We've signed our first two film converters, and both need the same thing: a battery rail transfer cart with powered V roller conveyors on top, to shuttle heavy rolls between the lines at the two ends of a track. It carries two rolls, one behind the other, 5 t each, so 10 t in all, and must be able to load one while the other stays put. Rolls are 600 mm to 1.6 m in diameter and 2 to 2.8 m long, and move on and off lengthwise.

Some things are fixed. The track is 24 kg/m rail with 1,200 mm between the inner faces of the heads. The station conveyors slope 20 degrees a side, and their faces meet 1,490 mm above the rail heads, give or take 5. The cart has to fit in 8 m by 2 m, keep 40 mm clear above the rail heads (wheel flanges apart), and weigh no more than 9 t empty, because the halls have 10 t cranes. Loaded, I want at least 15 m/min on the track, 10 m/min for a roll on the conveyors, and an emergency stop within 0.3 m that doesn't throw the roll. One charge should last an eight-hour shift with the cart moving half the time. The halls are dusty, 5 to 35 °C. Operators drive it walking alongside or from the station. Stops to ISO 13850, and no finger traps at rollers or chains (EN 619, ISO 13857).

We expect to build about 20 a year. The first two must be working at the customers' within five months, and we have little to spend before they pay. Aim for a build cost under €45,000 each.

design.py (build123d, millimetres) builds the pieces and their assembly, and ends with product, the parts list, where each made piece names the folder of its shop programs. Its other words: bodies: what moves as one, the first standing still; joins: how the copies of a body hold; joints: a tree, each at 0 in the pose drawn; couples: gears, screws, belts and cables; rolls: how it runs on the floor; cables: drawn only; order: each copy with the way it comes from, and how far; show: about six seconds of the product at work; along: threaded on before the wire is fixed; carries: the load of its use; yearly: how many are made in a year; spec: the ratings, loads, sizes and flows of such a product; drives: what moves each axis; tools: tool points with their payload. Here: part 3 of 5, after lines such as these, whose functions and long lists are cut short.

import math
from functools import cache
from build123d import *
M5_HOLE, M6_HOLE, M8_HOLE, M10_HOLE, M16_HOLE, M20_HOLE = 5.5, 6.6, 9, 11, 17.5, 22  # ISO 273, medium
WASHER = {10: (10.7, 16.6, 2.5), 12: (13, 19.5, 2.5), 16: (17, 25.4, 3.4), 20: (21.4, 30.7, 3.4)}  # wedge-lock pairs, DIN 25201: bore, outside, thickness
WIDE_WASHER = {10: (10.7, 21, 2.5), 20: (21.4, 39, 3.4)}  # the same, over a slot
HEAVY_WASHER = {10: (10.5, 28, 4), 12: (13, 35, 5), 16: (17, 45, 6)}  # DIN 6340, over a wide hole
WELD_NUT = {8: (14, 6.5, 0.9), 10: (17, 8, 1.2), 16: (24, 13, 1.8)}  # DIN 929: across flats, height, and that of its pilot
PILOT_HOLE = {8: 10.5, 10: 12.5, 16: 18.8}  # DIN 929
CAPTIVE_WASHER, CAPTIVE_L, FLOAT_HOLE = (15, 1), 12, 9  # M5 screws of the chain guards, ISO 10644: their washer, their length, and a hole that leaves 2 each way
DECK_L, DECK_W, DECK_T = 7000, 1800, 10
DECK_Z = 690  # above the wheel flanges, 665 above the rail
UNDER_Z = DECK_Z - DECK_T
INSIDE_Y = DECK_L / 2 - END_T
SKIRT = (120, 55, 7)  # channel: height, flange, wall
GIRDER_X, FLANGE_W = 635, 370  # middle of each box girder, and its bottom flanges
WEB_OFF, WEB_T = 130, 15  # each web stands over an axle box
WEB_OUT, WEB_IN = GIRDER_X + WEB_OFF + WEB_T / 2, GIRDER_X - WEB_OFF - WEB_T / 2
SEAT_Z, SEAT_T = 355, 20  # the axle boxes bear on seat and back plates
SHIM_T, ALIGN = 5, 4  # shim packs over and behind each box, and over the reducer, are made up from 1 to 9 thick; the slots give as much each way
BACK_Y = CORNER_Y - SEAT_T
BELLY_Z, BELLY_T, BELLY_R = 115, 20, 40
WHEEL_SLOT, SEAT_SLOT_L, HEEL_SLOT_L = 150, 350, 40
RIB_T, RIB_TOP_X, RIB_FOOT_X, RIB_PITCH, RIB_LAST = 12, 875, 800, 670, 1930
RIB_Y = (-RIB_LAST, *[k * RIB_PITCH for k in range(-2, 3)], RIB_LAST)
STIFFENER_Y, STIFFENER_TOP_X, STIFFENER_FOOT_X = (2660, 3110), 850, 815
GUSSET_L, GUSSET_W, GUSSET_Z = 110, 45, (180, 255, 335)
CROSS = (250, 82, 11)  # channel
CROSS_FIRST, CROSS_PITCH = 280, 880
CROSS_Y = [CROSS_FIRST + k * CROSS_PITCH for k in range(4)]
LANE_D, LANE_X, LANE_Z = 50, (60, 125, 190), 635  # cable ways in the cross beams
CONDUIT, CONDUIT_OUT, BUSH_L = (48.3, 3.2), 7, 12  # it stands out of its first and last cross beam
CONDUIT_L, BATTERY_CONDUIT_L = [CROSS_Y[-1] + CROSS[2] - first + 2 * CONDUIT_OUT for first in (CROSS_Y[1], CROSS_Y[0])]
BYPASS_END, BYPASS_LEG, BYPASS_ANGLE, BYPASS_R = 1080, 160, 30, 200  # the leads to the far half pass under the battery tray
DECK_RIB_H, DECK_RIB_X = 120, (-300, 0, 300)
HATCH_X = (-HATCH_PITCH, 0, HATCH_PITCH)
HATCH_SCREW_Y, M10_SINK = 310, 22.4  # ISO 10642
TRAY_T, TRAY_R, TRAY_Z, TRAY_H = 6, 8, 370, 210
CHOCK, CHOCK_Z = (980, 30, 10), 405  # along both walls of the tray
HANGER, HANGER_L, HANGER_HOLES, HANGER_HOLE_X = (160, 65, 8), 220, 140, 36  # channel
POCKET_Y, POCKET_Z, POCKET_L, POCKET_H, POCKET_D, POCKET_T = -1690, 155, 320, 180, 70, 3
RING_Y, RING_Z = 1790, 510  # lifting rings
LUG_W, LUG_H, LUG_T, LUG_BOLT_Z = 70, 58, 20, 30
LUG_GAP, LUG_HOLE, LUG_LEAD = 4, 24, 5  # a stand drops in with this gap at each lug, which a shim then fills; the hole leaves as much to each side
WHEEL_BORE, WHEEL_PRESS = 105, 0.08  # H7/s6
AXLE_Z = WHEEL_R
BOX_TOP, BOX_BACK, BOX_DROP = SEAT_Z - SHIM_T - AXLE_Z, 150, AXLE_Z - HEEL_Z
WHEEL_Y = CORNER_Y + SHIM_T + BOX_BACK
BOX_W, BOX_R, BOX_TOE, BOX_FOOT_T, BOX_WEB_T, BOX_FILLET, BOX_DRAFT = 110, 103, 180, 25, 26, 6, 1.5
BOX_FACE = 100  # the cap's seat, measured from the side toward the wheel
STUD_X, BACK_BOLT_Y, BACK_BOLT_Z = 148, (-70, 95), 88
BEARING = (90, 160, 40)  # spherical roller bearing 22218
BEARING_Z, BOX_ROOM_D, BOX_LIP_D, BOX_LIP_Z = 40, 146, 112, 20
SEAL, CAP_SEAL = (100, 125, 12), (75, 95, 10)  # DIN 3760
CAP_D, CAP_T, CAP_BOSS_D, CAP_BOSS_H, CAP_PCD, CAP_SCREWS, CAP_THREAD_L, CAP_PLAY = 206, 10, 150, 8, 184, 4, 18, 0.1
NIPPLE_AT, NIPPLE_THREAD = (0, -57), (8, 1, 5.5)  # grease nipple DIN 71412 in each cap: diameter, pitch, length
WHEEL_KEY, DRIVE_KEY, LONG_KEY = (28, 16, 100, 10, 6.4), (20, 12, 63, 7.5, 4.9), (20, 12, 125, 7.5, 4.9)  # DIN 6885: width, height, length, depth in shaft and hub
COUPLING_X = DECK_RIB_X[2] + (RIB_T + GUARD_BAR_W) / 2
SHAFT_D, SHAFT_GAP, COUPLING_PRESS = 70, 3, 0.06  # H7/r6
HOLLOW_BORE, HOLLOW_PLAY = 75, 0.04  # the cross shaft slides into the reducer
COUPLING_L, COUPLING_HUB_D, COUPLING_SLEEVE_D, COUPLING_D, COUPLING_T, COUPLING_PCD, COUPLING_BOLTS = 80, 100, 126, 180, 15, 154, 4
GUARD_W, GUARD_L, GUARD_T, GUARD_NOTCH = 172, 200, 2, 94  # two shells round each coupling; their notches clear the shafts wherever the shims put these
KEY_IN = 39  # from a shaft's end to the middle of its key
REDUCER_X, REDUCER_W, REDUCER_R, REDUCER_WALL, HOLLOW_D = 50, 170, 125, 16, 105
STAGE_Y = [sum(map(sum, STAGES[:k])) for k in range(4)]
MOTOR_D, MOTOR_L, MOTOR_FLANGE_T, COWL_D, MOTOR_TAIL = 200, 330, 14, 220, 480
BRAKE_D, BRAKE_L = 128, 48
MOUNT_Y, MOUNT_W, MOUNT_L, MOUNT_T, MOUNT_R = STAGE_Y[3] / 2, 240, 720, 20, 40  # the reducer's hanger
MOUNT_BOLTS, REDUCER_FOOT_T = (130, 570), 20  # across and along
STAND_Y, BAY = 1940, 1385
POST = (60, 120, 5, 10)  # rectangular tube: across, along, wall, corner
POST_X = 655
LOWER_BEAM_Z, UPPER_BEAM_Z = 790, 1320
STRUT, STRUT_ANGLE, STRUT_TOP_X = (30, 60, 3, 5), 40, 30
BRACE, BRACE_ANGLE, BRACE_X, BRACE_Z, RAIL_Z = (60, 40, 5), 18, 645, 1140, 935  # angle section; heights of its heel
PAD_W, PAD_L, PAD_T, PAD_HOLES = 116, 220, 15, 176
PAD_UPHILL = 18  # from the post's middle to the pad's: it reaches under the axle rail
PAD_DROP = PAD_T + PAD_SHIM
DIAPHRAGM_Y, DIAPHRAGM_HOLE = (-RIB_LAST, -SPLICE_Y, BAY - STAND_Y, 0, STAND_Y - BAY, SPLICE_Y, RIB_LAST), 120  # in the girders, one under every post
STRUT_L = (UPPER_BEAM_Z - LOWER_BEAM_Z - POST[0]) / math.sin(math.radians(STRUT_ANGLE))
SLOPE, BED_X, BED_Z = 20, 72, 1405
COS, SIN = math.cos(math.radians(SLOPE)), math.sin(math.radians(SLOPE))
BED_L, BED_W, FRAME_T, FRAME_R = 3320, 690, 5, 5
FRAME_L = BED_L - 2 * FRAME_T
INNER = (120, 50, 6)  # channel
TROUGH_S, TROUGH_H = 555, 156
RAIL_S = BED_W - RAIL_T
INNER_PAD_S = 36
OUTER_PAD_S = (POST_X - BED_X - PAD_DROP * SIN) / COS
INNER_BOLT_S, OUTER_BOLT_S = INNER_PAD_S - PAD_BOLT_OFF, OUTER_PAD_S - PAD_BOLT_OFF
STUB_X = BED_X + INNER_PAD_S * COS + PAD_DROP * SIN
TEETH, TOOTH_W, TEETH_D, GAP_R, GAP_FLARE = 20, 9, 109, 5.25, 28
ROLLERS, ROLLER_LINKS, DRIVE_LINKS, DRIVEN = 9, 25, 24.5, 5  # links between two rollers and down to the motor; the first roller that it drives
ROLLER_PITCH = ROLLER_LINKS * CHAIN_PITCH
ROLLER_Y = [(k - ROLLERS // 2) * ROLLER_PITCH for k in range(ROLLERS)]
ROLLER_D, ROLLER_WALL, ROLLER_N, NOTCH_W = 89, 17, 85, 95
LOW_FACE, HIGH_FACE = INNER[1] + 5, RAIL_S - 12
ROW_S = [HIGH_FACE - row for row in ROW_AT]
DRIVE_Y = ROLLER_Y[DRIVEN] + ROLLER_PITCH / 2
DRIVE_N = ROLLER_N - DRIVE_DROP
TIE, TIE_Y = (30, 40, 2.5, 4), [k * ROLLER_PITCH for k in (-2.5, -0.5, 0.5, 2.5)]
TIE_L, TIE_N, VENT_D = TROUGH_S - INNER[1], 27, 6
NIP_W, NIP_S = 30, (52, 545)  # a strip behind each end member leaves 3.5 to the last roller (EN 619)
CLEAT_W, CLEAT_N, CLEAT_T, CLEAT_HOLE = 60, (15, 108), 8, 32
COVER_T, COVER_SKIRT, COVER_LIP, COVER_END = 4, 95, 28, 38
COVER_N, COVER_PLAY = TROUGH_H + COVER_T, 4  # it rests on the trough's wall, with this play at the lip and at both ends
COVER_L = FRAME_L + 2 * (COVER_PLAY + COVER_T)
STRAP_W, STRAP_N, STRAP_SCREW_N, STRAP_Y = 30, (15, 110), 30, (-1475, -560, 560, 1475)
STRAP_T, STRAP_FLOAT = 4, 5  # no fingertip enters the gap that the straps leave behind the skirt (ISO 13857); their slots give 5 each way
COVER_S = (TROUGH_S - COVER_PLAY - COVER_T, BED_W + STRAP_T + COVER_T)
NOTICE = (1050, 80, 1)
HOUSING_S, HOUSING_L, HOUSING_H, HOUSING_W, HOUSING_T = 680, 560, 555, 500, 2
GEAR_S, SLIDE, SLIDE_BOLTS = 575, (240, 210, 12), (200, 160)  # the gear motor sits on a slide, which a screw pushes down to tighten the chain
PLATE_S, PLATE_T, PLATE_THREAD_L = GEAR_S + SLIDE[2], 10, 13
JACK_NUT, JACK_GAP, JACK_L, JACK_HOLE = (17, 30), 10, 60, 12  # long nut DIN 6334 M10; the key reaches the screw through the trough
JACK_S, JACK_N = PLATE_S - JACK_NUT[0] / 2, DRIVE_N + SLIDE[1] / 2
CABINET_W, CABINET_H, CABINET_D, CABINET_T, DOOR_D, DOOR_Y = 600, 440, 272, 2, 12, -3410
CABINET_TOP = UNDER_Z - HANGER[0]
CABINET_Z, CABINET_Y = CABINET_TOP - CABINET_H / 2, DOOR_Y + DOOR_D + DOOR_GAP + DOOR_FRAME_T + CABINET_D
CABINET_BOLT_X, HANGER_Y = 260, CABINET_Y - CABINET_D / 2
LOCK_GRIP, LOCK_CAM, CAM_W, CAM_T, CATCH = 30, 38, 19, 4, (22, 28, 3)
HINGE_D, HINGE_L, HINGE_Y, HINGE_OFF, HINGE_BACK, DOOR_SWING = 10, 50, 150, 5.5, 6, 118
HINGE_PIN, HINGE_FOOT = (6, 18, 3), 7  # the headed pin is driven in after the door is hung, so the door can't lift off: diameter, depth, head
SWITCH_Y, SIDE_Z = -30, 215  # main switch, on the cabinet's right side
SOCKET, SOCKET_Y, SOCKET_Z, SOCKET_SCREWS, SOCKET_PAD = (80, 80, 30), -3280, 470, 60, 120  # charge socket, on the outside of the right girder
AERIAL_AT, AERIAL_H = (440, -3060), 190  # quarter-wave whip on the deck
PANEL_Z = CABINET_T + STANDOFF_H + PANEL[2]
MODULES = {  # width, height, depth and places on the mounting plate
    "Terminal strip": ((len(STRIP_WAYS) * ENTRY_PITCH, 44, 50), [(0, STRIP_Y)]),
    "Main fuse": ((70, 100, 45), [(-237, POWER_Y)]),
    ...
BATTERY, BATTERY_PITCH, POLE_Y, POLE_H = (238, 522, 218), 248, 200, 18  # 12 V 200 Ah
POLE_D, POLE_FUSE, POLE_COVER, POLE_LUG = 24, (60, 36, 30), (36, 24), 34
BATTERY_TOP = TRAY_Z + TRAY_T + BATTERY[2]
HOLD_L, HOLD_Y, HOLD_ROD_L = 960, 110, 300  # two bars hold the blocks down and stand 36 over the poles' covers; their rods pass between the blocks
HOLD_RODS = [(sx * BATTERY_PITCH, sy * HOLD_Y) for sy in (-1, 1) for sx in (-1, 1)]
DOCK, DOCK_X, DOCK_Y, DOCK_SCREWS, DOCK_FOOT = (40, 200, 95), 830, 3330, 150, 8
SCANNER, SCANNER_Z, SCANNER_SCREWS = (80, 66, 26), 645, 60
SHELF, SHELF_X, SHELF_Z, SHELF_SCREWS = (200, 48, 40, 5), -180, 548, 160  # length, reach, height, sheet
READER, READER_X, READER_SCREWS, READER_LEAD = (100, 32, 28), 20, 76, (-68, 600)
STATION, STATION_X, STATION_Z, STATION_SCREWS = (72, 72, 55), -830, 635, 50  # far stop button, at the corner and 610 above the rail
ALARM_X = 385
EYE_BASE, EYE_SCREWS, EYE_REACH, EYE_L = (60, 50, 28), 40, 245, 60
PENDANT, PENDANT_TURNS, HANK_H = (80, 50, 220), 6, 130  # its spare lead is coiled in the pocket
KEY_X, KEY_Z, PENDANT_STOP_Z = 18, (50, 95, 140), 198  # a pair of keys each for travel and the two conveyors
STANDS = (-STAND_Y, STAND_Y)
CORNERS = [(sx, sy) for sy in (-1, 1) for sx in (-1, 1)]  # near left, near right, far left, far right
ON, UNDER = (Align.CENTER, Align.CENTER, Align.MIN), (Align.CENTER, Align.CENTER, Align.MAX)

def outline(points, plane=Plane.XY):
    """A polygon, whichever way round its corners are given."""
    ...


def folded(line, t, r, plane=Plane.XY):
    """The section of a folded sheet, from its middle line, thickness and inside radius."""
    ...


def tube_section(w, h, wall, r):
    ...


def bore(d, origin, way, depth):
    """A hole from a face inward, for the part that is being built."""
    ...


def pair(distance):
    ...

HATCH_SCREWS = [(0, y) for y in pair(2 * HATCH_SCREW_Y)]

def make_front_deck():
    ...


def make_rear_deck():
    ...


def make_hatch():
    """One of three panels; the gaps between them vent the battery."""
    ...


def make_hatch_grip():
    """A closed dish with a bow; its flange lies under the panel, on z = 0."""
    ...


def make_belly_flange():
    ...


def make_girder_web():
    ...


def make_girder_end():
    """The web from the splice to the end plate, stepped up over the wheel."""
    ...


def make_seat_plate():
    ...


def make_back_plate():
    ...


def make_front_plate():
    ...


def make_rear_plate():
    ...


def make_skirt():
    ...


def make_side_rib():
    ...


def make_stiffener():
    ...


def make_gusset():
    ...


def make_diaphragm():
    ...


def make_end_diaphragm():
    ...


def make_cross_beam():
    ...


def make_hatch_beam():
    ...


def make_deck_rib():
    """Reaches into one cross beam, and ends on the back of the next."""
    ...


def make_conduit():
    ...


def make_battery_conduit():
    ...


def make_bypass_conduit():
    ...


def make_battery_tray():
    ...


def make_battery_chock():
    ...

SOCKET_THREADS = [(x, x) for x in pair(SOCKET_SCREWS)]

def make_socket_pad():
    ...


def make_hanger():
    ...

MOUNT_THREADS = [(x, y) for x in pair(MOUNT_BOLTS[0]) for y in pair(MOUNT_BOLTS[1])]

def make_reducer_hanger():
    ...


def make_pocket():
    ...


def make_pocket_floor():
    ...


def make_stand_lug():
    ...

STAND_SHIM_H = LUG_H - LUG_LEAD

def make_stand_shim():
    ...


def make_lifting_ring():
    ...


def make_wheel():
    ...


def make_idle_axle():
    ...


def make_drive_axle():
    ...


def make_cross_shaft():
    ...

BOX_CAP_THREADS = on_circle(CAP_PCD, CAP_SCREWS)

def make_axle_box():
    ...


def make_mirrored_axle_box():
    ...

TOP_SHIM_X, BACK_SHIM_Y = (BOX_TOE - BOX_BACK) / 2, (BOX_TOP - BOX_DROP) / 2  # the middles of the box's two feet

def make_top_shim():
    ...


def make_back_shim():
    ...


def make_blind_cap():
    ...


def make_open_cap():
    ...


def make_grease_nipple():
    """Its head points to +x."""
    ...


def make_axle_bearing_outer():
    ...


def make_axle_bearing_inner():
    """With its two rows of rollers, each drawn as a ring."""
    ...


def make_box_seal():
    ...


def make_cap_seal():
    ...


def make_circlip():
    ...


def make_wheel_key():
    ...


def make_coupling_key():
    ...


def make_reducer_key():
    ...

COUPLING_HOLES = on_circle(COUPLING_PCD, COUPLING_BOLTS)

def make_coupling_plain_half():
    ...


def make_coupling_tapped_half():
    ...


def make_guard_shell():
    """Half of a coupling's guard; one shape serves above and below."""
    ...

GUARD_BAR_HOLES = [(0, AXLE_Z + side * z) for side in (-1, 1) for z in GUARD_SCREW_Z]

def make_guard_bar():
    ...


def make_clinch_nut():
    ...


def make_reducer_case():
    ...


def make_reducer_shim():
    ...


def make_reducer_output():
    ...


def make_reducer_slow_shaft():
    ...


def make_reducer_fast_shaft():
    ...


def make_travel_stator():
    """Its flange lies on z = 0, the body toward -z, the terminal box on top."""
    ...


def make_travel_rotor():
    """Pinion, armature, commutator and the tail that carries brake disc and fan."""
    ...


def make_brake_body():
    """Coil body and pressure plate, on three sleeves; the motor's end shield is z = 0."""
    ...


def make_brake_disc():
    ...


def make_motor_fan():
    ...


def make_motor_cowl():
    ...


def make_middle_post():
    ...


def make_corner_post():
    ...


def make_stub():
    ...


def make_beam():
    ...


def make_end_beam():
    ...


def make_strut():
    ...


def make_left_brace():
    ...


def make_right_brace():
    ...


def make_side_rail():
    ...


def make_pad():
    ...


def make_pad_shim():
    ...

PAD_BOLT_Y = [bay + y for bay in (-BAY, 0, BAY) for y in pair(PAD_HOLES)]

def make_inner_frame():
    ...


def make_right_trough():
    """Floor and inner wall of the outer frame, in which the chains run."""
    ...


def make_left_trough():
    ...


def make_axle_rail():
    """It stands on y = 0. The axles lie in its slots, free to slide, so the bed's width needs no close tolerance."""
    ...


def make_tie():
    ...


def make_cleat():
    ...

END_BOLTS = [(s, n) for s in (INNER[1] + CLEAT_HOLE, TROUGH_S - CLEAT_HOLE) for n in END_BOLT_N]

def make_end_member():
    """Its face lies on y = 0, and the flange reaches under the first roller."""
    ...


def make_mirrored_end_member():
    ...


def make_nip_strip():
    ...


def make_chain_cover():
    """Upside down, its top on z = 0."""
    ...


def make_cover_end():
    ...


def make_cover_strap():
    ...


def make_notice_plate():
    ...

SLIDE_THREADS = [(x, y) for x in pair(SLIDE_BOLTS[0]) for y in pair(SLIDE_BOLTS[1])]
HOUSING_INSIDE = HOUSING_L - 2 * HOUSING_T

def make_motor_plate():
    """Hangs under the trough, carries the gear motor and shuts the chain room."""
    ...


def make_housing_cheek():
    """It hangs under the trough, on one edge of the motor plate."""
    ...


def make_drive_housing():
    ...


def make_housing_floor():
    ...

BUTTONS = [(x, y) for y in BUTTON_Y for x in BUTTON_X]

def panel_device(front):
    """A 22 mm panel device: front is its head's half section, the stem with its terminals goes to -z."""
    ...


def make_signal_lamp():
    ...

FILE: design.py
def make_selector():
    with BuildPart() as selector:
        add(panel_device([(15, 0), (15, 9), (11.5, 9), (11.5, 12)]))
        Box(7, 28, 25, align=ON)
    return selector.part


def make_pendant_socket():
    """With its plug in."""
    return panel_device([(14, 0), (14, 4), (12, 4), (12, 14), (10.5, 14), (10.5, 24), (6, 30)])


def make_charge_socket():
    """A housing with a sprung lid."""
    with BuildPart() as socket:
        Box(*SOCKET, align=ON)
        fillet(socket.edges().filter_by(Axis.Z), 5)
        with Locations((0, 0, SOCKET[2])):
            Cylinder(27, 24, align=ON)
            with Locations((0, 0, 24)):
                Cylinder(30, 6, align=ON)
            with Locations((0, 30, 0)):  # the lid's hinge
                Box(24, 12, 30, align=ON)
        with Locations(*[(x, y, SOCKET[2]) for x, y in SOCKET_THREADS]):
            CounterBoreHole(M6_HOLE / 2, 6, SOCKET[2] - 15)
    return socket.part


def make_main_switch():
    """It goes in from behind; the panel's inner face is z = 0."""
    with BuildPart() as switch:
        Cylinder(25, 40, align=UNDER)
        Cylinder(11, 16, align=ON)
        bore(12, (0, 0, 16), (0, 0, -1), 16)
        with Locations(*[(0, y, -40) for y in pair(28)]):  # studs
            Cylinder(5, 16, align=UNDER)
    return switch.part


def make_main_switch_key():
    with BuildPart() as key:
        Cylinder(6, 26, align=ON)
        with Locations((0, 0, 22)):
            Box(8, 50, 22, align=ON)
        fillet(key.edges().filter_by(Axis.X).group_by(Axis.Z)[-1], 8)
    return key.part


def ring_nut(d, outside, t):
    with BuildPart() as nut:
        with BuildSketch():
            RegularPolygon(outside / 2, 6, major_radius=False)
            Circle(d / 2, mode=Mode.SUBTRACT)
        extrude(amount=t)
    return nut.part


def weld_nut(d):
    flats, high, pilot = WELD_NUT[d]
    with BuildPart() as nut:
        add(ring_nut(d, flats, high))
        Cylinder(PILOT_HOLE[d] / 2, pilot, align=UNDER)
        Hole(d / 2)
    return nut.part


def make_tray_nut():
    return weld_nut(8)


def make_bed_nut():
    return weld_nut(10)


def make_post_nut():
    return weld_nut(16)


def make_panel_nut():
    return ring_nut(22, 28, 5)


def make_lock_nut():
    return ring_nut(19, 22, 3)


def make_lock_barrel():
    with BuildPart() as barrel:
        Cylinder(14, 4, align=ON)
        Cylinder(9.5, LOCK_GRIP - 0.2, align=UNDER)
        Hole(6.55)
    return barrel.part


def make_lock_plug():
    with BuildPart() as plug:
        with Locations((0, 0, 4)):
            Cylinder(6.5, LOCK_GRIP + 4, align=UNDER)
            Box(2, 8, 14, align=UNDER, mode=Mode.SUBTRACT)  # key way
        with Locations((0, 0, -LOCK_GRIP)):  # square for the cam
            Box(7, 7, CAM_T, align=UNDER)
    return plug.part


def make_lock_cam():
    with BuildPart() as cam:
        with BuildSketch(Plane.XY.offset(-LOCK_GRIP)):
            with Locations((0, LOCK_CAM / 2 - CAM_W / 4)):
                SlotOverall(LOCK_CAM + CAM_W / 2, CAM_W, rotation=90)
            Rectangle(7, 7, mode=Mode.SUBTRACT)
        extrude(amount=-CAM_T)
    return cam.part


def make_hinge_pin_half():
    with BuildPart() as half:
        Cylinder(HINGE_D / 2, HINGE_L / 2, align=UNDER)
        fillet(half.edges().sort_by(Axis.Z)[0], 1.5)
        with Locations((-HINGE_OFF, 0.5, -1)):  # the weld to the cabinet
            Box(2, 12, HINGE_L / 2 - 6, align=(Align.MIN, Align.MIN, Align.MAX))
        Hole(HINGE_PIN[0] / 2)
    return half.part


def make_hinge_socket_half():
    with BuildPart() as half:
        Cylinder(HINGE_D / 2, HINGE_L / 2, align=ON)
        toe = -HINGE_BACK - 0.5 - HINGE_FOOT
        foot = [(-3.5, -3), (-HINGE_OFF, -HINGE_BACK - 0.5), (-HINGE_OFF, toe), (2 - HINGE_OFF, toe), (-1, -4)]
        extrude(outline(foot, Plane.XY.offset(1)), HINGE_L / 2 - 6)  # the weld to the door
        Hole(HINGE_PIN[0] / 2 + 0.05)
    return half.part


def make_hinge_pin():
    (d, deep, head), neck = HINGE_PIN, HINGE_L / 2 + 0.3
    with BuildPart() as pin:
        revolve(outline([(0, -deep), (d / 2 - 0.5, -deep), (d / 2, 1 - deep), (d / 2, neck), (HINGE_D / 2, neck), (HINGE_D / 2, neck + 1), (d / 2, neck + head), (0, neck + head)], Plane.XZ), Axis.Z)
    return pin.part


# ================================================================ supply, sensors and signals
def make_battery():
    with BuildPart() as battery:
        Box(*BATTERY, align=ON)
        fillet(battery.edges().filter_by(Axis.Z), 8)
        with Locations(*[(0, y, BATTERY[2]) for y in pair(2 * POLE_Y)]):
            Cylinder(POLE_D / 2, POLE_H, align=ON)
        with Locations((0, 0, BATTERY[2])):  # vent cover
            Box(60, 160, 6, align=ON)
        for y in pair(BATTERY[1] - 36):  # lifting handles
            extrude(folded([(-50, BATTERY[2]), (-50, BATTERY[2] + 26), (50, BATTERY[2] + 26), (50, BATTERY[2])], 8, 6, Plane.XZ.offset(y)), 8, both=True)
    return battery.part


HOLD_HOLES = [(0, STRUT[1] / 2, z) for z in pair(2 * BATTERY_PITCH)]


def make_battery_bar():
    with BuildPart() as bar:
        extrude(tube_section(*STRUT), HOLD_L / 2, both=True)
        for place in HOLD_HOLES:
            bore(M8_HOLE, place, (0, -1, 0), STRUT[1])
    return bar.part


def make_pole_clamp():
    """In its insulating cover, with the cable's lug toward +x."""
    with BuildPart() as clamp:
        Cylinder(POLE_COVER[0] / 2, POLE_COVER[1], align=ON)
        with Locations(Plane.YZ * Pos(0, POLE_COVER[1] / 2)):
            Cylinder(9, POLE_LUG, align=ON)
        bore(POLE_D, (0, 0, 0), (0, 0, 1), POLE_H + 1)
    return clamp.part


def make_pole_fuse():
    """A clamp for the battery's pole, with the fuse toward +x."""
    with BuildPart() as fuse:
        Cylinder(POLE_COVER[0] / 2, POLE_COVER[1], align=ON)
        with Locations((POLE_D / 2 + 2, 0)):
            Box(*POLE_FUSE, align=(Align.MIN, Align.CENTER, Align.MIN))
        bore(POLE_D, (0, 0, 0), (0, 0, 1), POLE_H + 1)
    return fuse.part


def make_aerial():
    """Its stud goes through the deck, whose top is z = 0."""
    with BuildPart() as aerial:
        revolve(outline([(0, -DECK_T - 4), (6, -DECK_T - 4), (6, 0), (15, 0), (15, 10), (6, 24), (2.5, 45), (2, AERIAL_H), (0, AERIAL_H)], Plane.XZ), Axis.Z)
    return aerial.part


def make_dock_sensor():
    """The grey case; its dark windows look along +x and toward both ends."""
    w, length, high = DOCK
    with BuildPart() as case:
        with BuildSketch(Plane.YZ):
            with Locations((0, DOCK_FOOT + high / 2)):
                RectangleRounded(length, high, 6)
            Rectangle(length - 20, DOCK_FOOT, align=(Align.CENTER, Align.MIN))
        extrude(amount=w / 2, both=True)
        with Locations((w / 2, 0, DOCK_FOOT + high / 2)):
            Box(4, length, high - 14, mode=Mode.SUBTRACT)
            with Locations(*[(0, y) for y in pair(length)]):
                Box(2 * w - 16, 4, high - 14, mode=Mode.SUBTRACT)
        with Locations(*[(0, y, DOCK_FOOT + high) for y in pair(DOCK_SCREWS)]):
            CounterBoreHole(M6_HOLE / 2, 6, DOCK_FOOT + high - 31)
    return case.part


def make_dock_window():
    w, length, high = DOCK
    with BuildPart() as window:
        with Locations((w / 2, 0, DOCK_FOOT + high / 2)):
            Box(w - 8, length, high - 14, align=(Align.MAX, Align.CENTER, Align.CENTER))
            with Locations((-2, 0)):
                Box(w, length - 4, high, align=(Align.MAX, Align.CENTER, Align.CENTER), mode=Mode.SUBTRACT)
    return window.part


def make_scanner():
    with BuildPart() as scanner:
        Box(*SCANNER, align=ON)
        fillet(scanner.edges().filter_by(Axis.Z), 6)
        with Locations(*[(x, 0, SCANNER[2]) for x in pair(23)]):  # lenses
            Cylinder(10, 3, align=ON)
        with Locations(*[(x, 0, SCANNER[2]) for x in pair(SCANNER_SCREWS)]):
            CounterBoreHole(M6_HOLE / 2, 6, SCANNER[2] - 15)
    return scanner.part


READER_THREADS = [(READER_X + x, READER[1] / 2 + 3 - SHELF[1], 0) for x in pair(READER_SCREWS)]


def make_reader_shelf():
    """Its back lies on y = 0, its underside on z = 0."""
    length, reach, high, t = SHELF
    with BuildPart() as shelf:
        extrude(folded([(-t / 2, high), (-t / 2, t / 2), (-reach, t / 2)], t, t, Plane.YZ), length / 2, both=True)
        for x in pair(SHELF_SCREWS):
            bore(M6_HOLE, (x, 0, high - 12), (0, -1, 0), t)
        for place in READER_THREADS:
            bore(5, place, (0, 0, 1), t)
    return shelf.part


def make_reader():
    with BuildPart() as reader:
        Box(*READER, align=ON)
        fillet(reader.edges().filter_by(Axis.X).group_by(Axis.Z)[-1], 8)
        with Locations(*[(x, 0, READER[2]) for x in pair(READER_SCREWS)]):
            CounterBoreHole(M5_HOLE / 2, 5, READER[2] - 11)
    return reader.part


def make_stop_station():
    with BuildPart() as station:
        Box(*STATION, align=ON)
        fillet(station.edges().filter_by(Axis.Z), 5)
        with Locations(*[(x, x, STATION[2]) for x in pair(STATION_SCREWS)]):
            CounterBoreHole(M6_HOLE / 2, 6, STATION[2] - 15)
    return station.part


def make_stop_station_head():
    with BuildPart() as head:
        revolve(outline([(0, 0), (15, 0), (15, 11), (9, 11), (9, 20), (20, 20), (20, 32), (15, 39), (0, 39)], Plane.XZ), Axis.Z)
    return head.part


def make_alarm_base():
    """Sounder, with the lamp's wire cage; it hangs toward -z."""
    with BuildPart() as base:
        with BuildSketch():
            SlotCenterToCenter(HANGER_HOLES, 26, rotation=90)
        extrude(amount=-6)
        Cylinder(50, 45, align=UNDER)
        with Locations((0, 0, -45)):
            with PolarLocations(46, 6):
                Cylinder(2, 120, align=UNDER)
        for z in (-105, -165):
            revolve(outline([(43, z - 2), (49, z - 2), (49, z + 2), (43, z + 2)], Plane.XZ), Axis.Z)
        with Locations(*[(0, y) for y in pair(HANGER_HOLES)]):
            Hole(M8_HOLE / 2)
    return base.part


def make_alarm_lens():
    with BuildPart() as lens:
        with Locations((0, 0, -45)):
            Cylinder(38, 110, align=UNDER)
        fillet(lens.edges().sort_by(Axis.Z)[0], 30)
    return lens.part


def make_eye_bracket():
    """Foot with its junction, rod and holder; the rod points to +y."""
    middle = EYE_BASE[2] / 2
    with BuildPart() as bracket:
        Box(*EYE_BASE, align=ON)
        with Locations(Plane((0, 0, middle), z_dir=(0, 1, 0))):
            Cylinder(8, EYE_REACH, align=ON)
        with Locations((0, EYE_REACH, middle)):
            Box(36, 36, 24)
            Hole(9)
        with Locations(*[(x, 0, EYE_BASE[2]) for x in pair(EYE_SCREWS)]):
            CounterBoreHole(M5_HOLE / 2, 5, EYE_BASE[2] - 14)
    return bracket.part


def make_photo_eye():
    with BuildPart() as eye:
        Cylinder(9, EYE_L)
        with BuildSketch(Plane.XY.offset(-12)):
            RegularPolygon(12, 6, major_radius=False)
        extrude(amount=-4)
    return eye.part


def make_pendant():
    w, d, high = PENDANT
    with BuildPart() as pendant:
        Box(w, d, high, align=ON)
        fillet(pendant.edges().filter_by(Axis.Z), 10)
        with Locations(*[Plane((x, d / 2, z), z_dir=(0, 1, 0)) for x in pair(2 * KEY_X) for z in KEY_Z]):
            Cylinder(13, 5, align=ON)
    return pendant.part


def make_pendant_stop():
    with BuildPart() as head:
        revolve(outline([(0, 0), (13, 0), (13, 5), (8, 5), (8, 11), (16, 11), (16, 19), (12, 24), (0, 24)], Plane.XZ), Axis.Z)
    return head.part


def grommet(hole, t):
    r, half, lip = hole / 2, t / 2, min(3, hole / 10)
    with BuildPart() as ring:
        revolve(outline([(r - 3, -half - 3), (r + lip, -half - 3), (r + lip, -half), (r, -half), (r, half), (r + lip, half), (r + lip, half + 3), (r - 3, half + 3)], Plane.XZ), Axis.Z)
    return ring.part


def make_conduit_bush():
    """The tube's end lies on z = 0."""
    r, inside = CONDUIT[0] / 2, CONDUIT[0] / 2 - CONDUIT[1]
    with BuildPart() as bush:
        revolve(outline([(inside - 1.5, -BUSH_L), (inside, -BUSH_L), (inside, 0), (r, 0), (r, 3), (inside, 3), (inside - 1.5, 1.5)], Plane.XZ), Axis.Z)
    return bush.part


# ================================================================ standard fasteners
HEXAGON = {6: (10, 4), 8: (13, 5.3), 10: (16, 6.4), 12: (18, 7.5), 16: (24, 10), 20: (30, 12.5)}  # across flats, head height


def hex_bolt(d, length):
    with BuildPart() as bolt:
        with BuildSketch():
            RegularPolygon(HEXAGON[d][0] / 2, 6, major_radius=False)
        extrude(amount=HEXAGON[d][1])
        Cylinder(d / 2, length, align=UNDER)
    return bolt.part


def washer(bore_d, outside, t):
    with BuildPart() as ring:
        Cylinder(outside / 2, t, align=ON)
        Hole(bore_d / 2)
    return ring.part


def socket_screw(d, length, head, high, key, dome=0.0):
    with BuildPart() as screw:
        revolve(outline([(0, -length), (d / 2, -length), (d / 2, 0), (head / 2, 0), (head / 2, high - dome - 0.3), (head / 2 - dome - 0.3, high), (0, high)], Plane.XZ), Axis.Z)
        with BuildSketch(Plane.XY.offset(high)):
            RegularPolygon(key / 2, 6, major_radius=False)
        extrude(amount=-0.55 * high, mode=Mode.SUBTRACT)
    return screw.part


def cap_screw(d, length):
    return socket_screw(d, length, *{5: (8.5, 5, 4), 6: (10, 6, 5)}[d])


def button_m6(length):
    return socket_screw(6, length, 10.5, 3.3, 4, 2)


def captive_screw():
    """A pan head with a wide washer that can't drop off; the washer bears on z = 0."""
    outside, t = CAPTIVE_WASHER
    with BuildPart() as screw:
        with Locations((0, 0, t)):
            add(socket_screw(5, CAPTIVE_L, 9.5, 3.7, 3, 1.5))
        Cylinder(outside / 2, t, align=ON)
    return screw.part


def countersunk_m10(length):
    with BuildPart() as screw:
        revolve(outline([(0, -length), (5, -length), (5, 5 - M10_SINK / 2), (M10_SINK / 2, 0), (0, 0)], Plane.XZ), Axis.Z)
        with BuildSketch():
            RegularPolygon(3, 6, major_radius=False)
        extrude(amount=-3.6, mode=Mode.SUBTRACT)
    return screw.part


def stud(d, length):
    with BuildPart() as part:
        Cylinder(d / 2, length, align=UNDER)
    return part.part


# ================================================================ where the copies lie
def at(origin, x=(1, 0, 0), z=(0, 0, 1)):
    return Location(Plane(origin, x_dir=x, z_dir=z))


def facing(origin, z):
    """For a round piece, whose axis points along z."""
    return at(origin, (1, 0, 0) if z[0] == 0 else (0, 1, 0), z)


def upright(origin, sx):
    """A plate across the cart: its y is up, its x points to the side sx."""
    return at(origin, (sx, 0, 0), (0, -sx, 0))


def lengthwise(origin, sy=1):
    """A plate along the cart: its y is up, its x points to the end sy."""
    return at(origin, (0, sy, 0), (sy, 0, 0))


def turned(side):
    return Rot(0, 0, 0 if side > 0 else 180)


def flipped(z, side=-1):
    return Pos(0, 0, z) * Rot(0 if side > 0 else 180, 0, 0)


def within(frames, places):
    return [frame * place for frame in frames for place in places]


def spots(points, z):
    return [Pos(x, y, z) for x, y in points]


def copies(piece, places):
    return [place * piece for place in places]


def on_washers(d, places, kind=WASHER):
    return within(places, [Pos(0, 0, kind[d][2])])


def conduit_place(x, sy, length):
    """It lies on the floor of its holes."""
    return facing((x, sy * (CROSS_Y[-1] + CROSS[2] + CONDUIT_OUT - length / 2), LANE_Z - (LANE_D - CONDUIT[0]) / 2), (0, 1, 0))


SIDES = (-1, 1)
WEB_X = [sx * (GIRDER_X + off) for off in pair(2 * WEB_OFF) for sx in SIDES]  # the inner webs, then the outer ones
CONDUITS = [(-LANE_X[2], -1), (LANE_X[1], -1), (-LANE_X[2], 1)]
CONDUIT_AT, BATTERY_CONDUIT_AT = [conduit_place(x, sy, CONDUIT_L) for x, sy in CONDUITS], conduit_place(-LANE_X[0], -1, BATTERY_CONDUIT_L)
BYPASS_AT = [Pos(x, 0, LANE_Z) for x in (-LANE_X[2], LANE_X[1])]
BUSHES = [*within(CONDUIT_AT, [flipped(end * CONDUIT_L / 2, end) for end in SIDES]), *within([BATTERY_CONDUIT_AT], [flipped(end * BATTERY_CONDUIT_L / 2, end) for end in SIDES]),
          *within(BYPASS_AT, [facing((0, end * BYPASS_END, 0), (0, end, 0)) for end in SIDES])]
BARE_LANES = [(-LANE_X[1], -1, 3), (LANE_X[2], -1, 3), (LANE_X[1], 1, 1)]  # where cables pass a cross beam outside the conduits: x, end, beam
HATCHES = [Pos(x, 0, UNDER_Z) for x in HATCH_X]
WHEELS = [at((sx * GIRDER_X, sy * WHEEL_Y, AXLE_Z), (0, 0, 1), (sx, 0, 0)) for sx, sy in CORNERS]
BOX_SIDES = [(sx, sy, hand * sy) for sx, sy in CORNERS for hand in (1, -1)]  # at each wheel a plain box, then a mirrored one
BOXES = [lengthwise((sx * GIRDER_X + side * WHEEL_SLOT / 2, sy * WHEEL_Y, AXLE_Z), side) for sx, sy, side in BOX_SIDES]
OPEN_BOXES = [k for k, (sx, sy, side) in enumerate(BOX_SIDES) if sy < 0 and side == -sx]
BLIND_BOXES = [k for k in range(len(BOXES)) if k not in OPEN_BOXES]
TOES = [1, -1] * len(CORNERS)  # the side of each box on which its toe lies


def box_shim(origin, x):
    """A shim on a foot of a box, whose slots open toward the wheel."""
    return at(origin, x, Vector(*x).cross(Vector(0, 0, 1)))

TOP_SHIMS = [box * box_shim((toe * TOP_SHIM_X, BOX_TOP + SHIM_T * (toe > 0), BOX_W / 2), (toe, 0, 0)) for box, toe in zip(BOXES, TOES)]
BACK_SHIMS = [box * box_shim((-toe * (BOX_BACK + SHIM_T * (toe > 0)), BACK_SHIM_Y, BOX_W / 2), (0, 1, 0)) for box, toe in zip(BOXES, TOES)]
NIPPLES = [box * Pos(*NIPPLE_AT, BOX_FACE + CAP_T + CAP_BOSS_H) * turned(toe) for box, toe in zip(BOXES, TOES)]
STUDS = [facing((sx * GIRDER_X + side * WEB_OFF, sy * (WHEEL_Y + STUD_X), SEAT_Z + SEAT_T), (0, 0, 1)) for sx, sy, side in BOX_SIDES]
DRIVE = at((0, -WHEEL_Y, AXLE_Z), (0, 0, 1), (1, 0, 0))
MOTOR = DRIVE * Pos(0, STAGE_Y[3], REDUCER_X)
MOUNT = Pos(REDUCER_X + REDUCER_W / 2, -WHEEL_Y - MOUNT_Y, SEAT_Z)
COUPLINGS = [DRIVE * flipped(sx * COUPLING_X, sx) for sx in SIDES]
GUARDS = [Pos(sx * COUPLING_X, -WHEEL_Y, AXLE_Z) * Rot(0, turn, 0) * Pos(0, 0, -GUARD_L / 2) for sx in SIDES for turn in (0, 180)]
GUARD_BARS = [upright((sx * COUPLING_X, GUARD_L / 2 - WHEEL_Y, 0), -1) for sx in SIDES]

FRAMES = [y + bay for y in STANDS for bay in (-BAY, 0, BAY)]
STAND_ENDS = [(y + end * BAY, end) for y in STANDS for end in SIDES]
FEET = [upright((sx * POST_X, y + end * POST[1] / 2, DECK_Z), -end) for y, end in STAND_ENDS for sx in SIDES]
BED_SIDES = [(sx, y) for y in STANDS for sx in SIDES]
BEDS = [at((sx * BED_X, y, BED_Z), (sx * COS, 0, SIN), (-sx * SIN, 0, COS)) for sx, y in BED_SIDES]
PADS = [BEDS[k // 3 * 2 + side] * Pos(s, sx * (k % 3 - 1) * BAY, -PAD_DROP) for k in range(len(FRAMES)) for s in (OUTER_PAD_S, INNER_PAD_S) for side, sx in enumerate(SIDES)]
ROLLER_AXES = [bed * lengthwise((0, sx * y, ROLLER_N)) for bed, (sx, _) in zip(BEDS, BED_SIDES) for y in ROLLER_Y]
LOW_ENDS, HIGH_ENDS = within(ROLLER_AXES, [Pos(0, 0, LOW_FACE)]), within(ROLLER_AXES, [flipped(HIGH_FACE)])
DRIVE_BAYS = [bed * Pos(0, sx * DRIVE_Y, 0) for bed, (sx, _) in zip(BEDS, BED_SIDES)]
GEARBOXES = within(DRIVE_BAYS, [lengthwise((GEAR_S, 0, DRIVE_N))])
JACKS = within(DRIVE_BAYS, [at((JACK_S, 0, JACK_N), (0, 1, 0))])
GEAR_SHAFTS = within(GEARBOXES, [Rot(0, 0, 180 / TEETH)])
LINKED = [k for k in range(ROLLERS - 1) if k != DRIVEN]  # a plain loop joins each of these rollers to the next
LINK_CHAINS = [bed * lengthwise((ROW_S[(k - DRIVEN) % 2], sx * (ROLLER_Y[k] + ROLLER_PITCH / 2), ROLLER_N)) for bed, (sx, _) in zip(BEDS, BED_SIDES) for k in LINKED]
EYES = [Pos(0, y, UPPER_BEAM_Z + POST[0] / 2) * turned(end) for y, end in STAND_ENDS]

CABINET = upright((0, CABINET_Y, CABINET_Z), 1)
DOOR_FACE = upright((0, DOOR_Y, CABINET_Z), 1)
DEVICES = [DOOR_FACE * Pos(x, y) for x, y in BUTTONS]
DOOR_BACK = upright((0, DOOR_Y, CABINET_Z), -1)
SOCKET_AT = lengthwise((WEB_OUT + RIB_T, SOCKET_Y, SOCKET_Z))
SWITCH_AT = CABINET * facing((CABINET_W / 2 - CABINET_T, SWITCH_Y, SIDE_Z), (1, 0, 0))
HINGE_AT = (CABINET_W / 2 + HINGE_OFF, DOOR_Y + DOOR_D + HINGE_BACK)
HINGES = [Pos(*HINGE_AT, CABINET_Z + z) for z in pair(2 * HINGE_Y)]
ALARMS = [turned(-sy) * Pos(ALARM_X, HANGER_Y, CABINET_TOP) for sy in SIDES]
HANGERS = [(sx, sx * CABINET_BOLT_X, HANGER_Y) for sx in SIDES] + [(-sy, -sy * ALARM_X, -sy * HANGER_Y) for sy in SIDES]
DOCKS = [Pos(sx * DOCK_X, sy * DOCK_Y, DECK_Z) * turned(-sx) for sx, sy in CORNERS]
SCANNERS = [upright((0, sy * DECK_L / 2, SCANNER_Z), -sy) for sy in SIDES]
SHELF_AT = Pos(SHELF_X, -DECK_L / 2, SHELF_Z)
READER_AT = SHELF_AT * Pos(READER_X, READER[1] / 2 + 3 - SHELF[1], SHELF[3])
STATION_AT = upright((STATION_X, DECK_L / 2, STATION_Z), -1)
POCKET_AT = Pos(-WEB_OUT, POCKET_Y, POCKET_Z) * Rot(0, 0, 90)
PENDANT_AT = POCKET_AT * Pos(0, PENDANT[1] / 2 + 3, POCKET_T)
BATTERY_X = [(k - 1.5) * BATTERY_PITCH for k in range(4)]
POLE_FUSE_AT = Pos(BATTERY_X[0], -POLE_Y, BATTERY_TOP)
POLES = [(k + next_, (-1) ** k, 1 - 2 * next_) for k in range(3) for next_ in (0, 1)] + [(3, -1, -1)]  # the other seven: block, end, and the side to which the cable leaves
HOLD_SEATS = spots(HOLD_RODS, BATTERY_TOP + STRUT[1])

# The faces under the bolts that have washers. All bolts are class 8.8; those without wedge-lock washers are set with thread glue.
CAP_SEATS = within(BOXES, spots(BOX_CAP_THREADS, BOX_FACE + CAP_T))
BACK_SEATS = [facing((sx * GIRDER_X + side * (WHEEL_SLOT / 2 + BACK_BOLT_Z), sy * BACK_Y, AXLE_Z + z), (0, -sy, 0)) for sx, sy, side in BOX_SIDES for z in BACK_BOLT_Y]
COUPLING_SEATS = within(COUPLINGS, spots(COUPLING_HOLES, COUPLING_T))
REDUCER_SEATS = [MOUNT * Pos(x, y) * flipped(-SHIM_T - REDUCER_FOOT_T) for x, y in MOUNT_THREADS]
LUG_SEATS = within(FEET, [Pos(0, LUG_BOLT_Z, LUG_GAP + LUG_T)])
PAD_SEATS = within(BEDS, [Pos(s, y, 0) * flipped(-PAD_DROP) for s in (OUTER_BOLT_S, INNER_BOLT_S) for y in PAD_BOLT_Y])
ROLLER_SEATS = within(ROLLER_AXES, [flipped(INNER[1] - INNER[2])])
GEAR_SEATS = within(GEARBOXES, spots(SLIDE_THREADS, SLIDE[2] + PLATE_T))


def sloping(angle):
    return math.cos(math.radians(angle)), math.sin(math.radians(angle))


def strut_place(sx, y):
    c, s = sloping(STRUT_ANGLE)
    return at((sx * (STRUT_TOP_X + STRUT_L * c / 2), y, (LOWER_BEAM_Z + UPPER_BEAM_Z) / 2), (sx * s, 0, c), (-sx * c, 0, s))


def brace_places(sx):
    c, s = sloping(BRACE_ANGLE)
    return [at((sx * BRACE_X, y - BAY / 2, BRACE_Z), (0, way * sx * s, -c), (0, way * c, sx * s)) for y in STANDS for way in SIDES]


def module_places(name):
    return within([CABINET], spots(MODULES[name][1], PANEL_Z))


if __name__ == "__main__":
    lamp, device_nut = make_signal_lamp(), make_panel_nut()
    assembly = Compound(children=[
        Pos(0, 0, UNDER_Z) * make_front_deck(),  # Front deck-1
        Pos(0, 0, UNDER_Z) * make_rear_deck(),  # Rear deck-1
        *copies(make_girder_web(), [lengthwise((x, 0, 0)) for x in WEB_X]),  # Girder web
        *copies(make_girder_end(), [lengthwise((x, 0, 0), sy) for x in WEB_X for sy in SIDES]),  # Girder end
        *copies(make_belly_flange(), [lengthwise((sx * GIRDER_X, 0, 0)) for sx in SIDES]),  # Belly flange
        *copies(make_diaphragm(), [upright((sx * GIRDER_X, y, (UNDER_Z + BELLY_Z + BELLY_T) / 2), 1) for sx in SIDES for y in DIAPHRAGM_Y]),  # Diaphragm
        *copies(make_end_diaphragm(), [upright((sx * GIRDER_X, sy * (STAND_Y + BAY), (UNDER_Z + SEAT_Z + SEAT_T) / 2), 1) for sx, sy in CORNERS]),  # End diaphragm
        *copies(make_seat_plate(), [Pos(sx * GIRDER_X, sy * BACK_Y, SEAT_Z) * turned(sy) for sx, sy in CORNERS]),  # Seat plate
        *copies(make_back_plate(), [upright((sx * GIRDER_X + side * WHEEL_SLOT / 2, sy * (BACK_Y + SEAT_T / 2), AXLE_Z), side) for sx, sy, side in BOX_SIDES]),  # Back plate
        upright((0, -INSIDE_Y, 0), 1) * make_front_plate(),  # Front plate-1
        upright((0, INSIDE_Y, 0), -1) * make_rear_plate(),  # Rear plate-1
        *copies(make_skirt(), [at((sx * DECK_W / 2, sy * INSIDE_Y / 2, UNDER_Z - SKIRT[0] / 2), (0, 0, 1), (0, -sx, 0)) for sx, sy in CORNERS]),  # Skirt
        *copies(make_side_rib(), [upright((0, y, 0), sx) for sx in SIDES for y in RIB_Y]),  # Side rib
        *copies(make_stiffener(), [upright((0, sy * y, 0), sx) for sx in SIDES for sy in SIDES for y in STIFFENER_Y]),  # Stiffener
        *copies(make_gusset(), [at((sx * WEB_OUT, sy * BACK_Y, z), (sx, 0, 0), (0, 0, -sx * sy)) for sx in SIDES for sy in SIDES for z in GUSSET_Z]),  # Gusset
        *copies(make_hatch_beam(), [at((0, sy * CROSS_Y[0], UNDER_Z - CROSS[0] / 2), (0, 0, 1), (-sy, 0, 0)) for sy in SIDES]),  # Hatch beam
        *copies(make_cross_beam(), [at((0, sy * y, UNDER_Z - CROSS[0] / 2), (0, 0, 1), (-sy, 0, 0)) for sy in SIDES for y in CROSS_Y[1:]]),  # Cross beam
        *copies(make_deck_rib(), [lengthwise((x, sy * y, UNDER_Z), sy) for sy in SIDES for y in CROSS_Y[:-1] for x in DECK_RIB_X]),  # Deck rib
        *copies(make_conduit(), CONDUIT_AT),  # Conduit
        BATTERY_CONDUIT_AT * make_battery_conduit(),  # Battery conduit-1
        *copies(make_bypass_conduit(), BYPASS_AT),  # Bypass conduit
        Pos(0, 0, TRAY_Z) * make_battery_tray(),  # Battery tray-1
        *copies(make_battery_chock(), [upright((0, sy * (CROSS_FIRST - TRAY_T), CHOCK_Z), sy) for sy in SIDES]),  # Battery chock
        *copies(make_tray_nut(), within(spots(HOLD_RODS, TRAY_Z), [flipped(0)])),  # Tray nut
        SOCKET_AT * Pos(0, 0, -RIB_T) * make_socket_pad(),  # Socket pad-1
        MOUNT * make_reducer_hanger(),  # Reducer hanger-1
        *copies(make_hanger(), [at((x + sx * HANGER_HOLE_X, y, UNDER_Z - HANGER[0] / 2), (0, 0, 1), (0, -sx, 0)) for sx, x, y in HANGERS]),  # Hanger
        *copies(make_guard_bar(), GUARD_BARS),  # Guard bar
        POCKET_AT * make_pocket(),  # Pocket-1
        POCKET_AT * make_pocket_floor(),  # Pocket floor-1
        *copies(make_lifting_ring(), [lengthwise((sx * WEB_OUT, sy * RING_Y, RING_Z), sx) for sx, sy in CORNERS]),  # Lifting ring
        *copies(make_stand_lug(), within(FEET, [Pos(0, 0, LUG_GAP)])),  # Stand lug
        *copies(make_hatch(), HATCHES),  # Hatch
        *copies(make_hatch_grip(), HATCHES),  # Hatch grip
        *copies(countersunk_m10(20), within(HATCHES, spots(HATCH_SCREWS, DECK_T))),  # Hatch screw

        *copies(make_wheel(), WHEELS),  # Wheel
        *copies(make_drive_axle(), WHEELS[:2]),  # Drive axle
        *copies(make_idle_axle(), WHEELS[2:]),  # Idle axle
        *copies(make_wheel_key(), within(WHEELS, [Pos(WHEEL_BORE / 2 - WHEEL_KEY[3], 0, 0)])),  # Wheel key
        *copies(make_axle_box(), BOXES[::2]),  # Axle box
        *copies(make_mirrored_axle_box(), BOXES[1::2]),  # Mirrored axle box
        *copies(make_box_seal(), within(BOXES, [flipped(SEAL[2])])),  # Box seal
        *copies(make_axle_bearing_outer(), within(BOXES, [Pos(0, 0, BEARING_Z)])),  # Axle bearing outer ring
        *copies(make_axle_bearing_inner(), within(BOXES, [Pos(0, 0, BEARING_Z)])),  # Axle bearing inner ring
        *copies(make_circlip(), within(BOXES, [Pos(0, 0, BEARING_Z + BEARING[2])])),  # Circlip
        *copies(make_blind_cap(), [BOXES[k] * Pos(0, 0, BOX_FACE) for k in BLIND_BOXES]),  # Blind cap
        *copies(make_open_cap(), [BOXES[k] * Pos(0, 0, BOX_FACE) for k in OPEN_BOXES]),  # Open cap
        *copies(make_cap_seal(), [BOXES[k] * flipped(BOX_FACE + CAP_T + CAP_BOSS_H) for k in OPEN_BOXES]),  # Cap seal
        *copies(washer(*WASHER[10]), CAP_SEATS),  # Cap washer
        *copies(hex_bolt(10, 25), on_washers(10, CAP_SEATS)),  # Cap bolt
        *copies(make_grease_nipple(), NIPPLES),  # Grease nipple
        *copies(make_top_shim(), TOP_SHIMS),  # Top shim
        *copies(make_back_shim(), BACK_SHIMS),  # Back shim
        *copies(stud(20, 75), within(STUDS, [Pos(0, 0, 25)])),  # Box stud
        *copies(washer(*WIDE_WASHER[20]), BACK_SEATS + STUDS),  # Box washer
        *copies(ring_nut(20, 30, 18), on_washers(20, STUDS)),  # Box nut
        *copies(hex_bolt(20, 50), on_washers(20, BACK_SEATS)),  # Box bolt

        DRIVE * make_cross_shaft(),  # Cross shaft-1
        *copies(make_coupling_key(), [DRIVE * Pos(SHAFT_D / 2 - DRIVE_KEY[3], 0, sx * (COUPLING_X + way * (SHAFT_GAP + KEY_IN))) for way in (1, -1) for sx in SIDES]),  # Coupling key
        DRIVE * Pos(HOLLOW_BORE / 2 - LONG_KEY[3], 0, REDUCER_X + REDUCER_W / 2) * make_reducer_key(),  # Reducer key-1
        *copies(make_coupling_plain_half(), COUPLINGS),  # Coupling outer half
        *copies(make_coupling_tapped_half(), [DRIVE * flipped(sx * COUPLING_X, -sx) for sx in SIDES]),  # Coupling inner half
        *copies(washer(*WASHER[10]), COUPLING_SEATS),  # Coupling washer
        *copies(hex_bolt(10, 30), on_washers(10, COUPLING_SEATS)),  # Coupling bolt
        *copies(make_guard_shell(), GUARDS),  # Guard shell
        *copies(make_clinch_nut(), within(GUARD_BARS, [Pos(x, z) * flipped(-GUARD_T) for x, z in GUARD_BAR_HOLES])),  # Guard nut
        *copies(hex_bolt(6, 20), within(GUARD_BARS, spots(GUARD_BAR_HOLES, RIB_T))),  # Guard screw
        DRIVE * make_reducer_case(),  # Reducer case-1
        DRIVE * make_reducer_output(),  # Reducer output-1
        DRIVE * Pos(0, STAGE_Y[1]) * make_reducer_slow_shaft(),  # Reducer slow shaft-1
        DRIVE * Pos(0, STAGE_Y[2]) * make_reducer_fast_shaft(),  # Reducer fast shaft-1
        MOTOR * make_travel_stator(),  # Travel stator-1
        MOTOR * make_travel_rotor(),  # Travel rotor-1
        MOTOR * Pos(0, 0, -MOTOR_L) * make_brake_body(),  # Brake body-1
        MOTOR * Pos(0, 0, -MOTOR_L) * make_brake_disc(),  # Brake disc-1
        MOTOR * Pos(0, 0, -MOTOR_L - BRAKE_L - 20) * make_motor_fan(),  # Motor fan-1
        MOTOR * Pos(0, 0, -MOTOR_TAIL) * make_motor_cowl(),  # Motor cowl-1
        *copies(make_reducer_shim(), [MOUNT * turned(sy) * Pos(0, MOUNT_BOLTS[1] / 2, -SHIM_T) for sy in SIDES]),  # Reducer shim
        *copies(washer(*WASHER[16]), REDUCER_SEATS),  # Reducer washer
        *copies(hex_bolt(16, 50), on_washers(16, REDUCER_SEATS)),  # Reducer bolt

        *copies(make_corner_post(), [Pos(sx * POST_X, y, DECK_Z) * turned(sx) for y, _ in STAND_ENDS for sx in SIDES]),  # Corner post
        *copies(make_middle_post(), [Pos(sx * POST_X, y, DECK_Z) * turned(sx) for y in STANDS for sx in SIDES]),  # Middle post
        *copies(make_beam(), [at((0, y, z), (0, 0, 1), (1, 0, 0)) for ys, z in ((FRAMES, LOWER_BEAM_Z), (STANDS, UPPER_BEAM_Z)) for y in ys]),  # Beam
        *copies(make_end_beam(), [at((0, y, UPPER_BEAM_Z), (0, 0, 1), (1, 0, 0)) for y, _ in STAND_ENDS]),  # End beam
        *copies(make_strut(), [strut_place(sx, y) for y in FRAMES for sx in SIDES]),  # Strut
        *copies(make_stub(), [Pos(sx * STUB_X, y, UPPER_BEAM_Z + POST[0] / 2) * turned(sx) for y in FRAMES for sx in SIDES]),  # Stub
        *copies(make_pad(), PADS),  # Pad
        *copies(make_pad_shim(), within(PADS, [Pos(PAD_UPHILL, 0, PAD_T) * Rot(0, 0, -90)])),  # Pad shim
        *copies(make_left_brace(), brace_places(-1)),  # Left brace
        *copies(make_right_brace(), brace_places(1)),  # Right brace
        *copies(make_side_rail(), [at((sx * BRACE_X, y + BAY / 2, RAIL_Z), (0, 0, -1), (0, -sx, 0)) for y in STANDS for sx in SIDES]),  # Side rail
        *copies(make_post_nut(), within(FEET, [Pos(0, LUG_BOLT_Z, 0) * flipped(-POST[2])])),  # Post nut
        *copies(make_stand_shim(), within(FEET, [Pos(0, STAND_SHIM_H / 2)])),  # Stand shim
        *copies(washer(*HEAVY_WASHER[16]), LUG_SEATS),  # Stand washer
        *copies(hex_bolt(16, 55), on_washers(16, LUG_SEATS, HEAVY_WASHER)),  # Stand bolt

        *copies(make_inner_frame(), within(BEDS, [at((INNER[1], 0, INNER[0] / 2), (0, 0, 1), (0, -1, 0))])),  # Inner frame
        *copies(make_left_trough(), BEDS[::2]),  # Left trough
        *copies(make_right_trough(), BEDS[1::2]),  # Right trough
        *copies(make_axle_rail(), within(BEDS, [lengthwise((RAIL_S, 0, 0))])),  # Axle rail
        *copies(make_tie(), within(BEDS, [at((INNER[1], y, TIE_N), (0, 0, 1), (1, 0, 0)) for y in TIE_Y])),  # Tie
        *copies(make_cleat(), within(BEDS, [upright((s, y, 0), way) for s, way in ((INNER[1], 1), (TROUGH_S, -1)) for y in pair(FRAME_L - CLEAT_T)])),  # Cleat
        *copies(make_motor_plate(), within(DRIVE_BAYS, [lengthwise((PLATE_S, 0, 0))])),  # Motor plate
        *copies(make_housing_cheek(), within(DRIVE_BAYS, [upright((0, HOUSING_INSIDE / 2, 0), 1)])),  # Housing cheek
        *copies(ring_nut(10, *JACK_NUT), within(JACKS, [Pos(0, 0, JACK_GAP)])),  # Jack nut
        *copies(make_end_member(), within(BEDS, [Pos(0, -BED_L / 2, 0)])),  # End member
        *copies(make_mirrored_end_member(), within(BEDS, [Pos(0, BED_L / 2, 0)])),  # Mirrored end member
        *copies(make_nip_strip(), within(BEDS, [Pos(sum(NIP_S) / 2, y, INNER[0] - FRAME_T) for y in pair(FRAME_L - NIP_W)])),  # Nip strip
        *copies(hex_bolt(8, 16), within(BEDS, [facing((s, sy * BED_L / 2, n), (0, sy, 0)) for sy in SIDES for s, n in END_BOLTS])),  # End bolt
        *copies(washer(*HEAVY_WASHER[10]), PAD_SEATS),  # Bed washer
        *copies(hex_bolt(10, 40), on_washers(10, PAD_SEATS, HEAVY_WASHER)),  # Bed bolt
        *copies(make_bed_nut(), within(BEDS, [Pos(s, y, n) for s, n in ((OUTER_BOLT_S, FRAME_T), (INNER_BOLT_S, INNER[2])) for y in PAD_BOLT_Y])),  # Bed nut
        *copies(make_chain_cover(), within(BEDS, [Pos(sum(COVER_S) / 2, 0, 0) * flipped(COVER_N)])),  # Chain cover
        *copies(make_cover_end(), within(BEDS, [upright((sum(COVER_S) / 2, y, COVER_N - COVER_T), 1) for y in pair(COVER_L - COVER_T)])),  # Cover end
        *copies(make_cover_strap(), within(BEDS, [lengthwise((BED_W, y, 0)) for y in STRAP_Y])),  # Cover strap
        *copies(captive_screw(), within(BEDS, [lengthwise((BED_W + STRAP_T, y, STRAP_SCREW_N)) for y in STRAP_Y])),  # Cover screw
        *copies(make_notice_plate(), within(BEDS[::2], [lengthwise((COVER_S[1], 0, COVER_N - 8 - NOTICE[1] / 2))])),  # Notice plate
        *copies(make_drive_housing(), DRIVE_BAYS),  # Drive housing
        *copies(make_housing_floor(), within(DRIVE_BAYS, [Pos(0, 0, -HOUSING_H)])),  # Housing floor
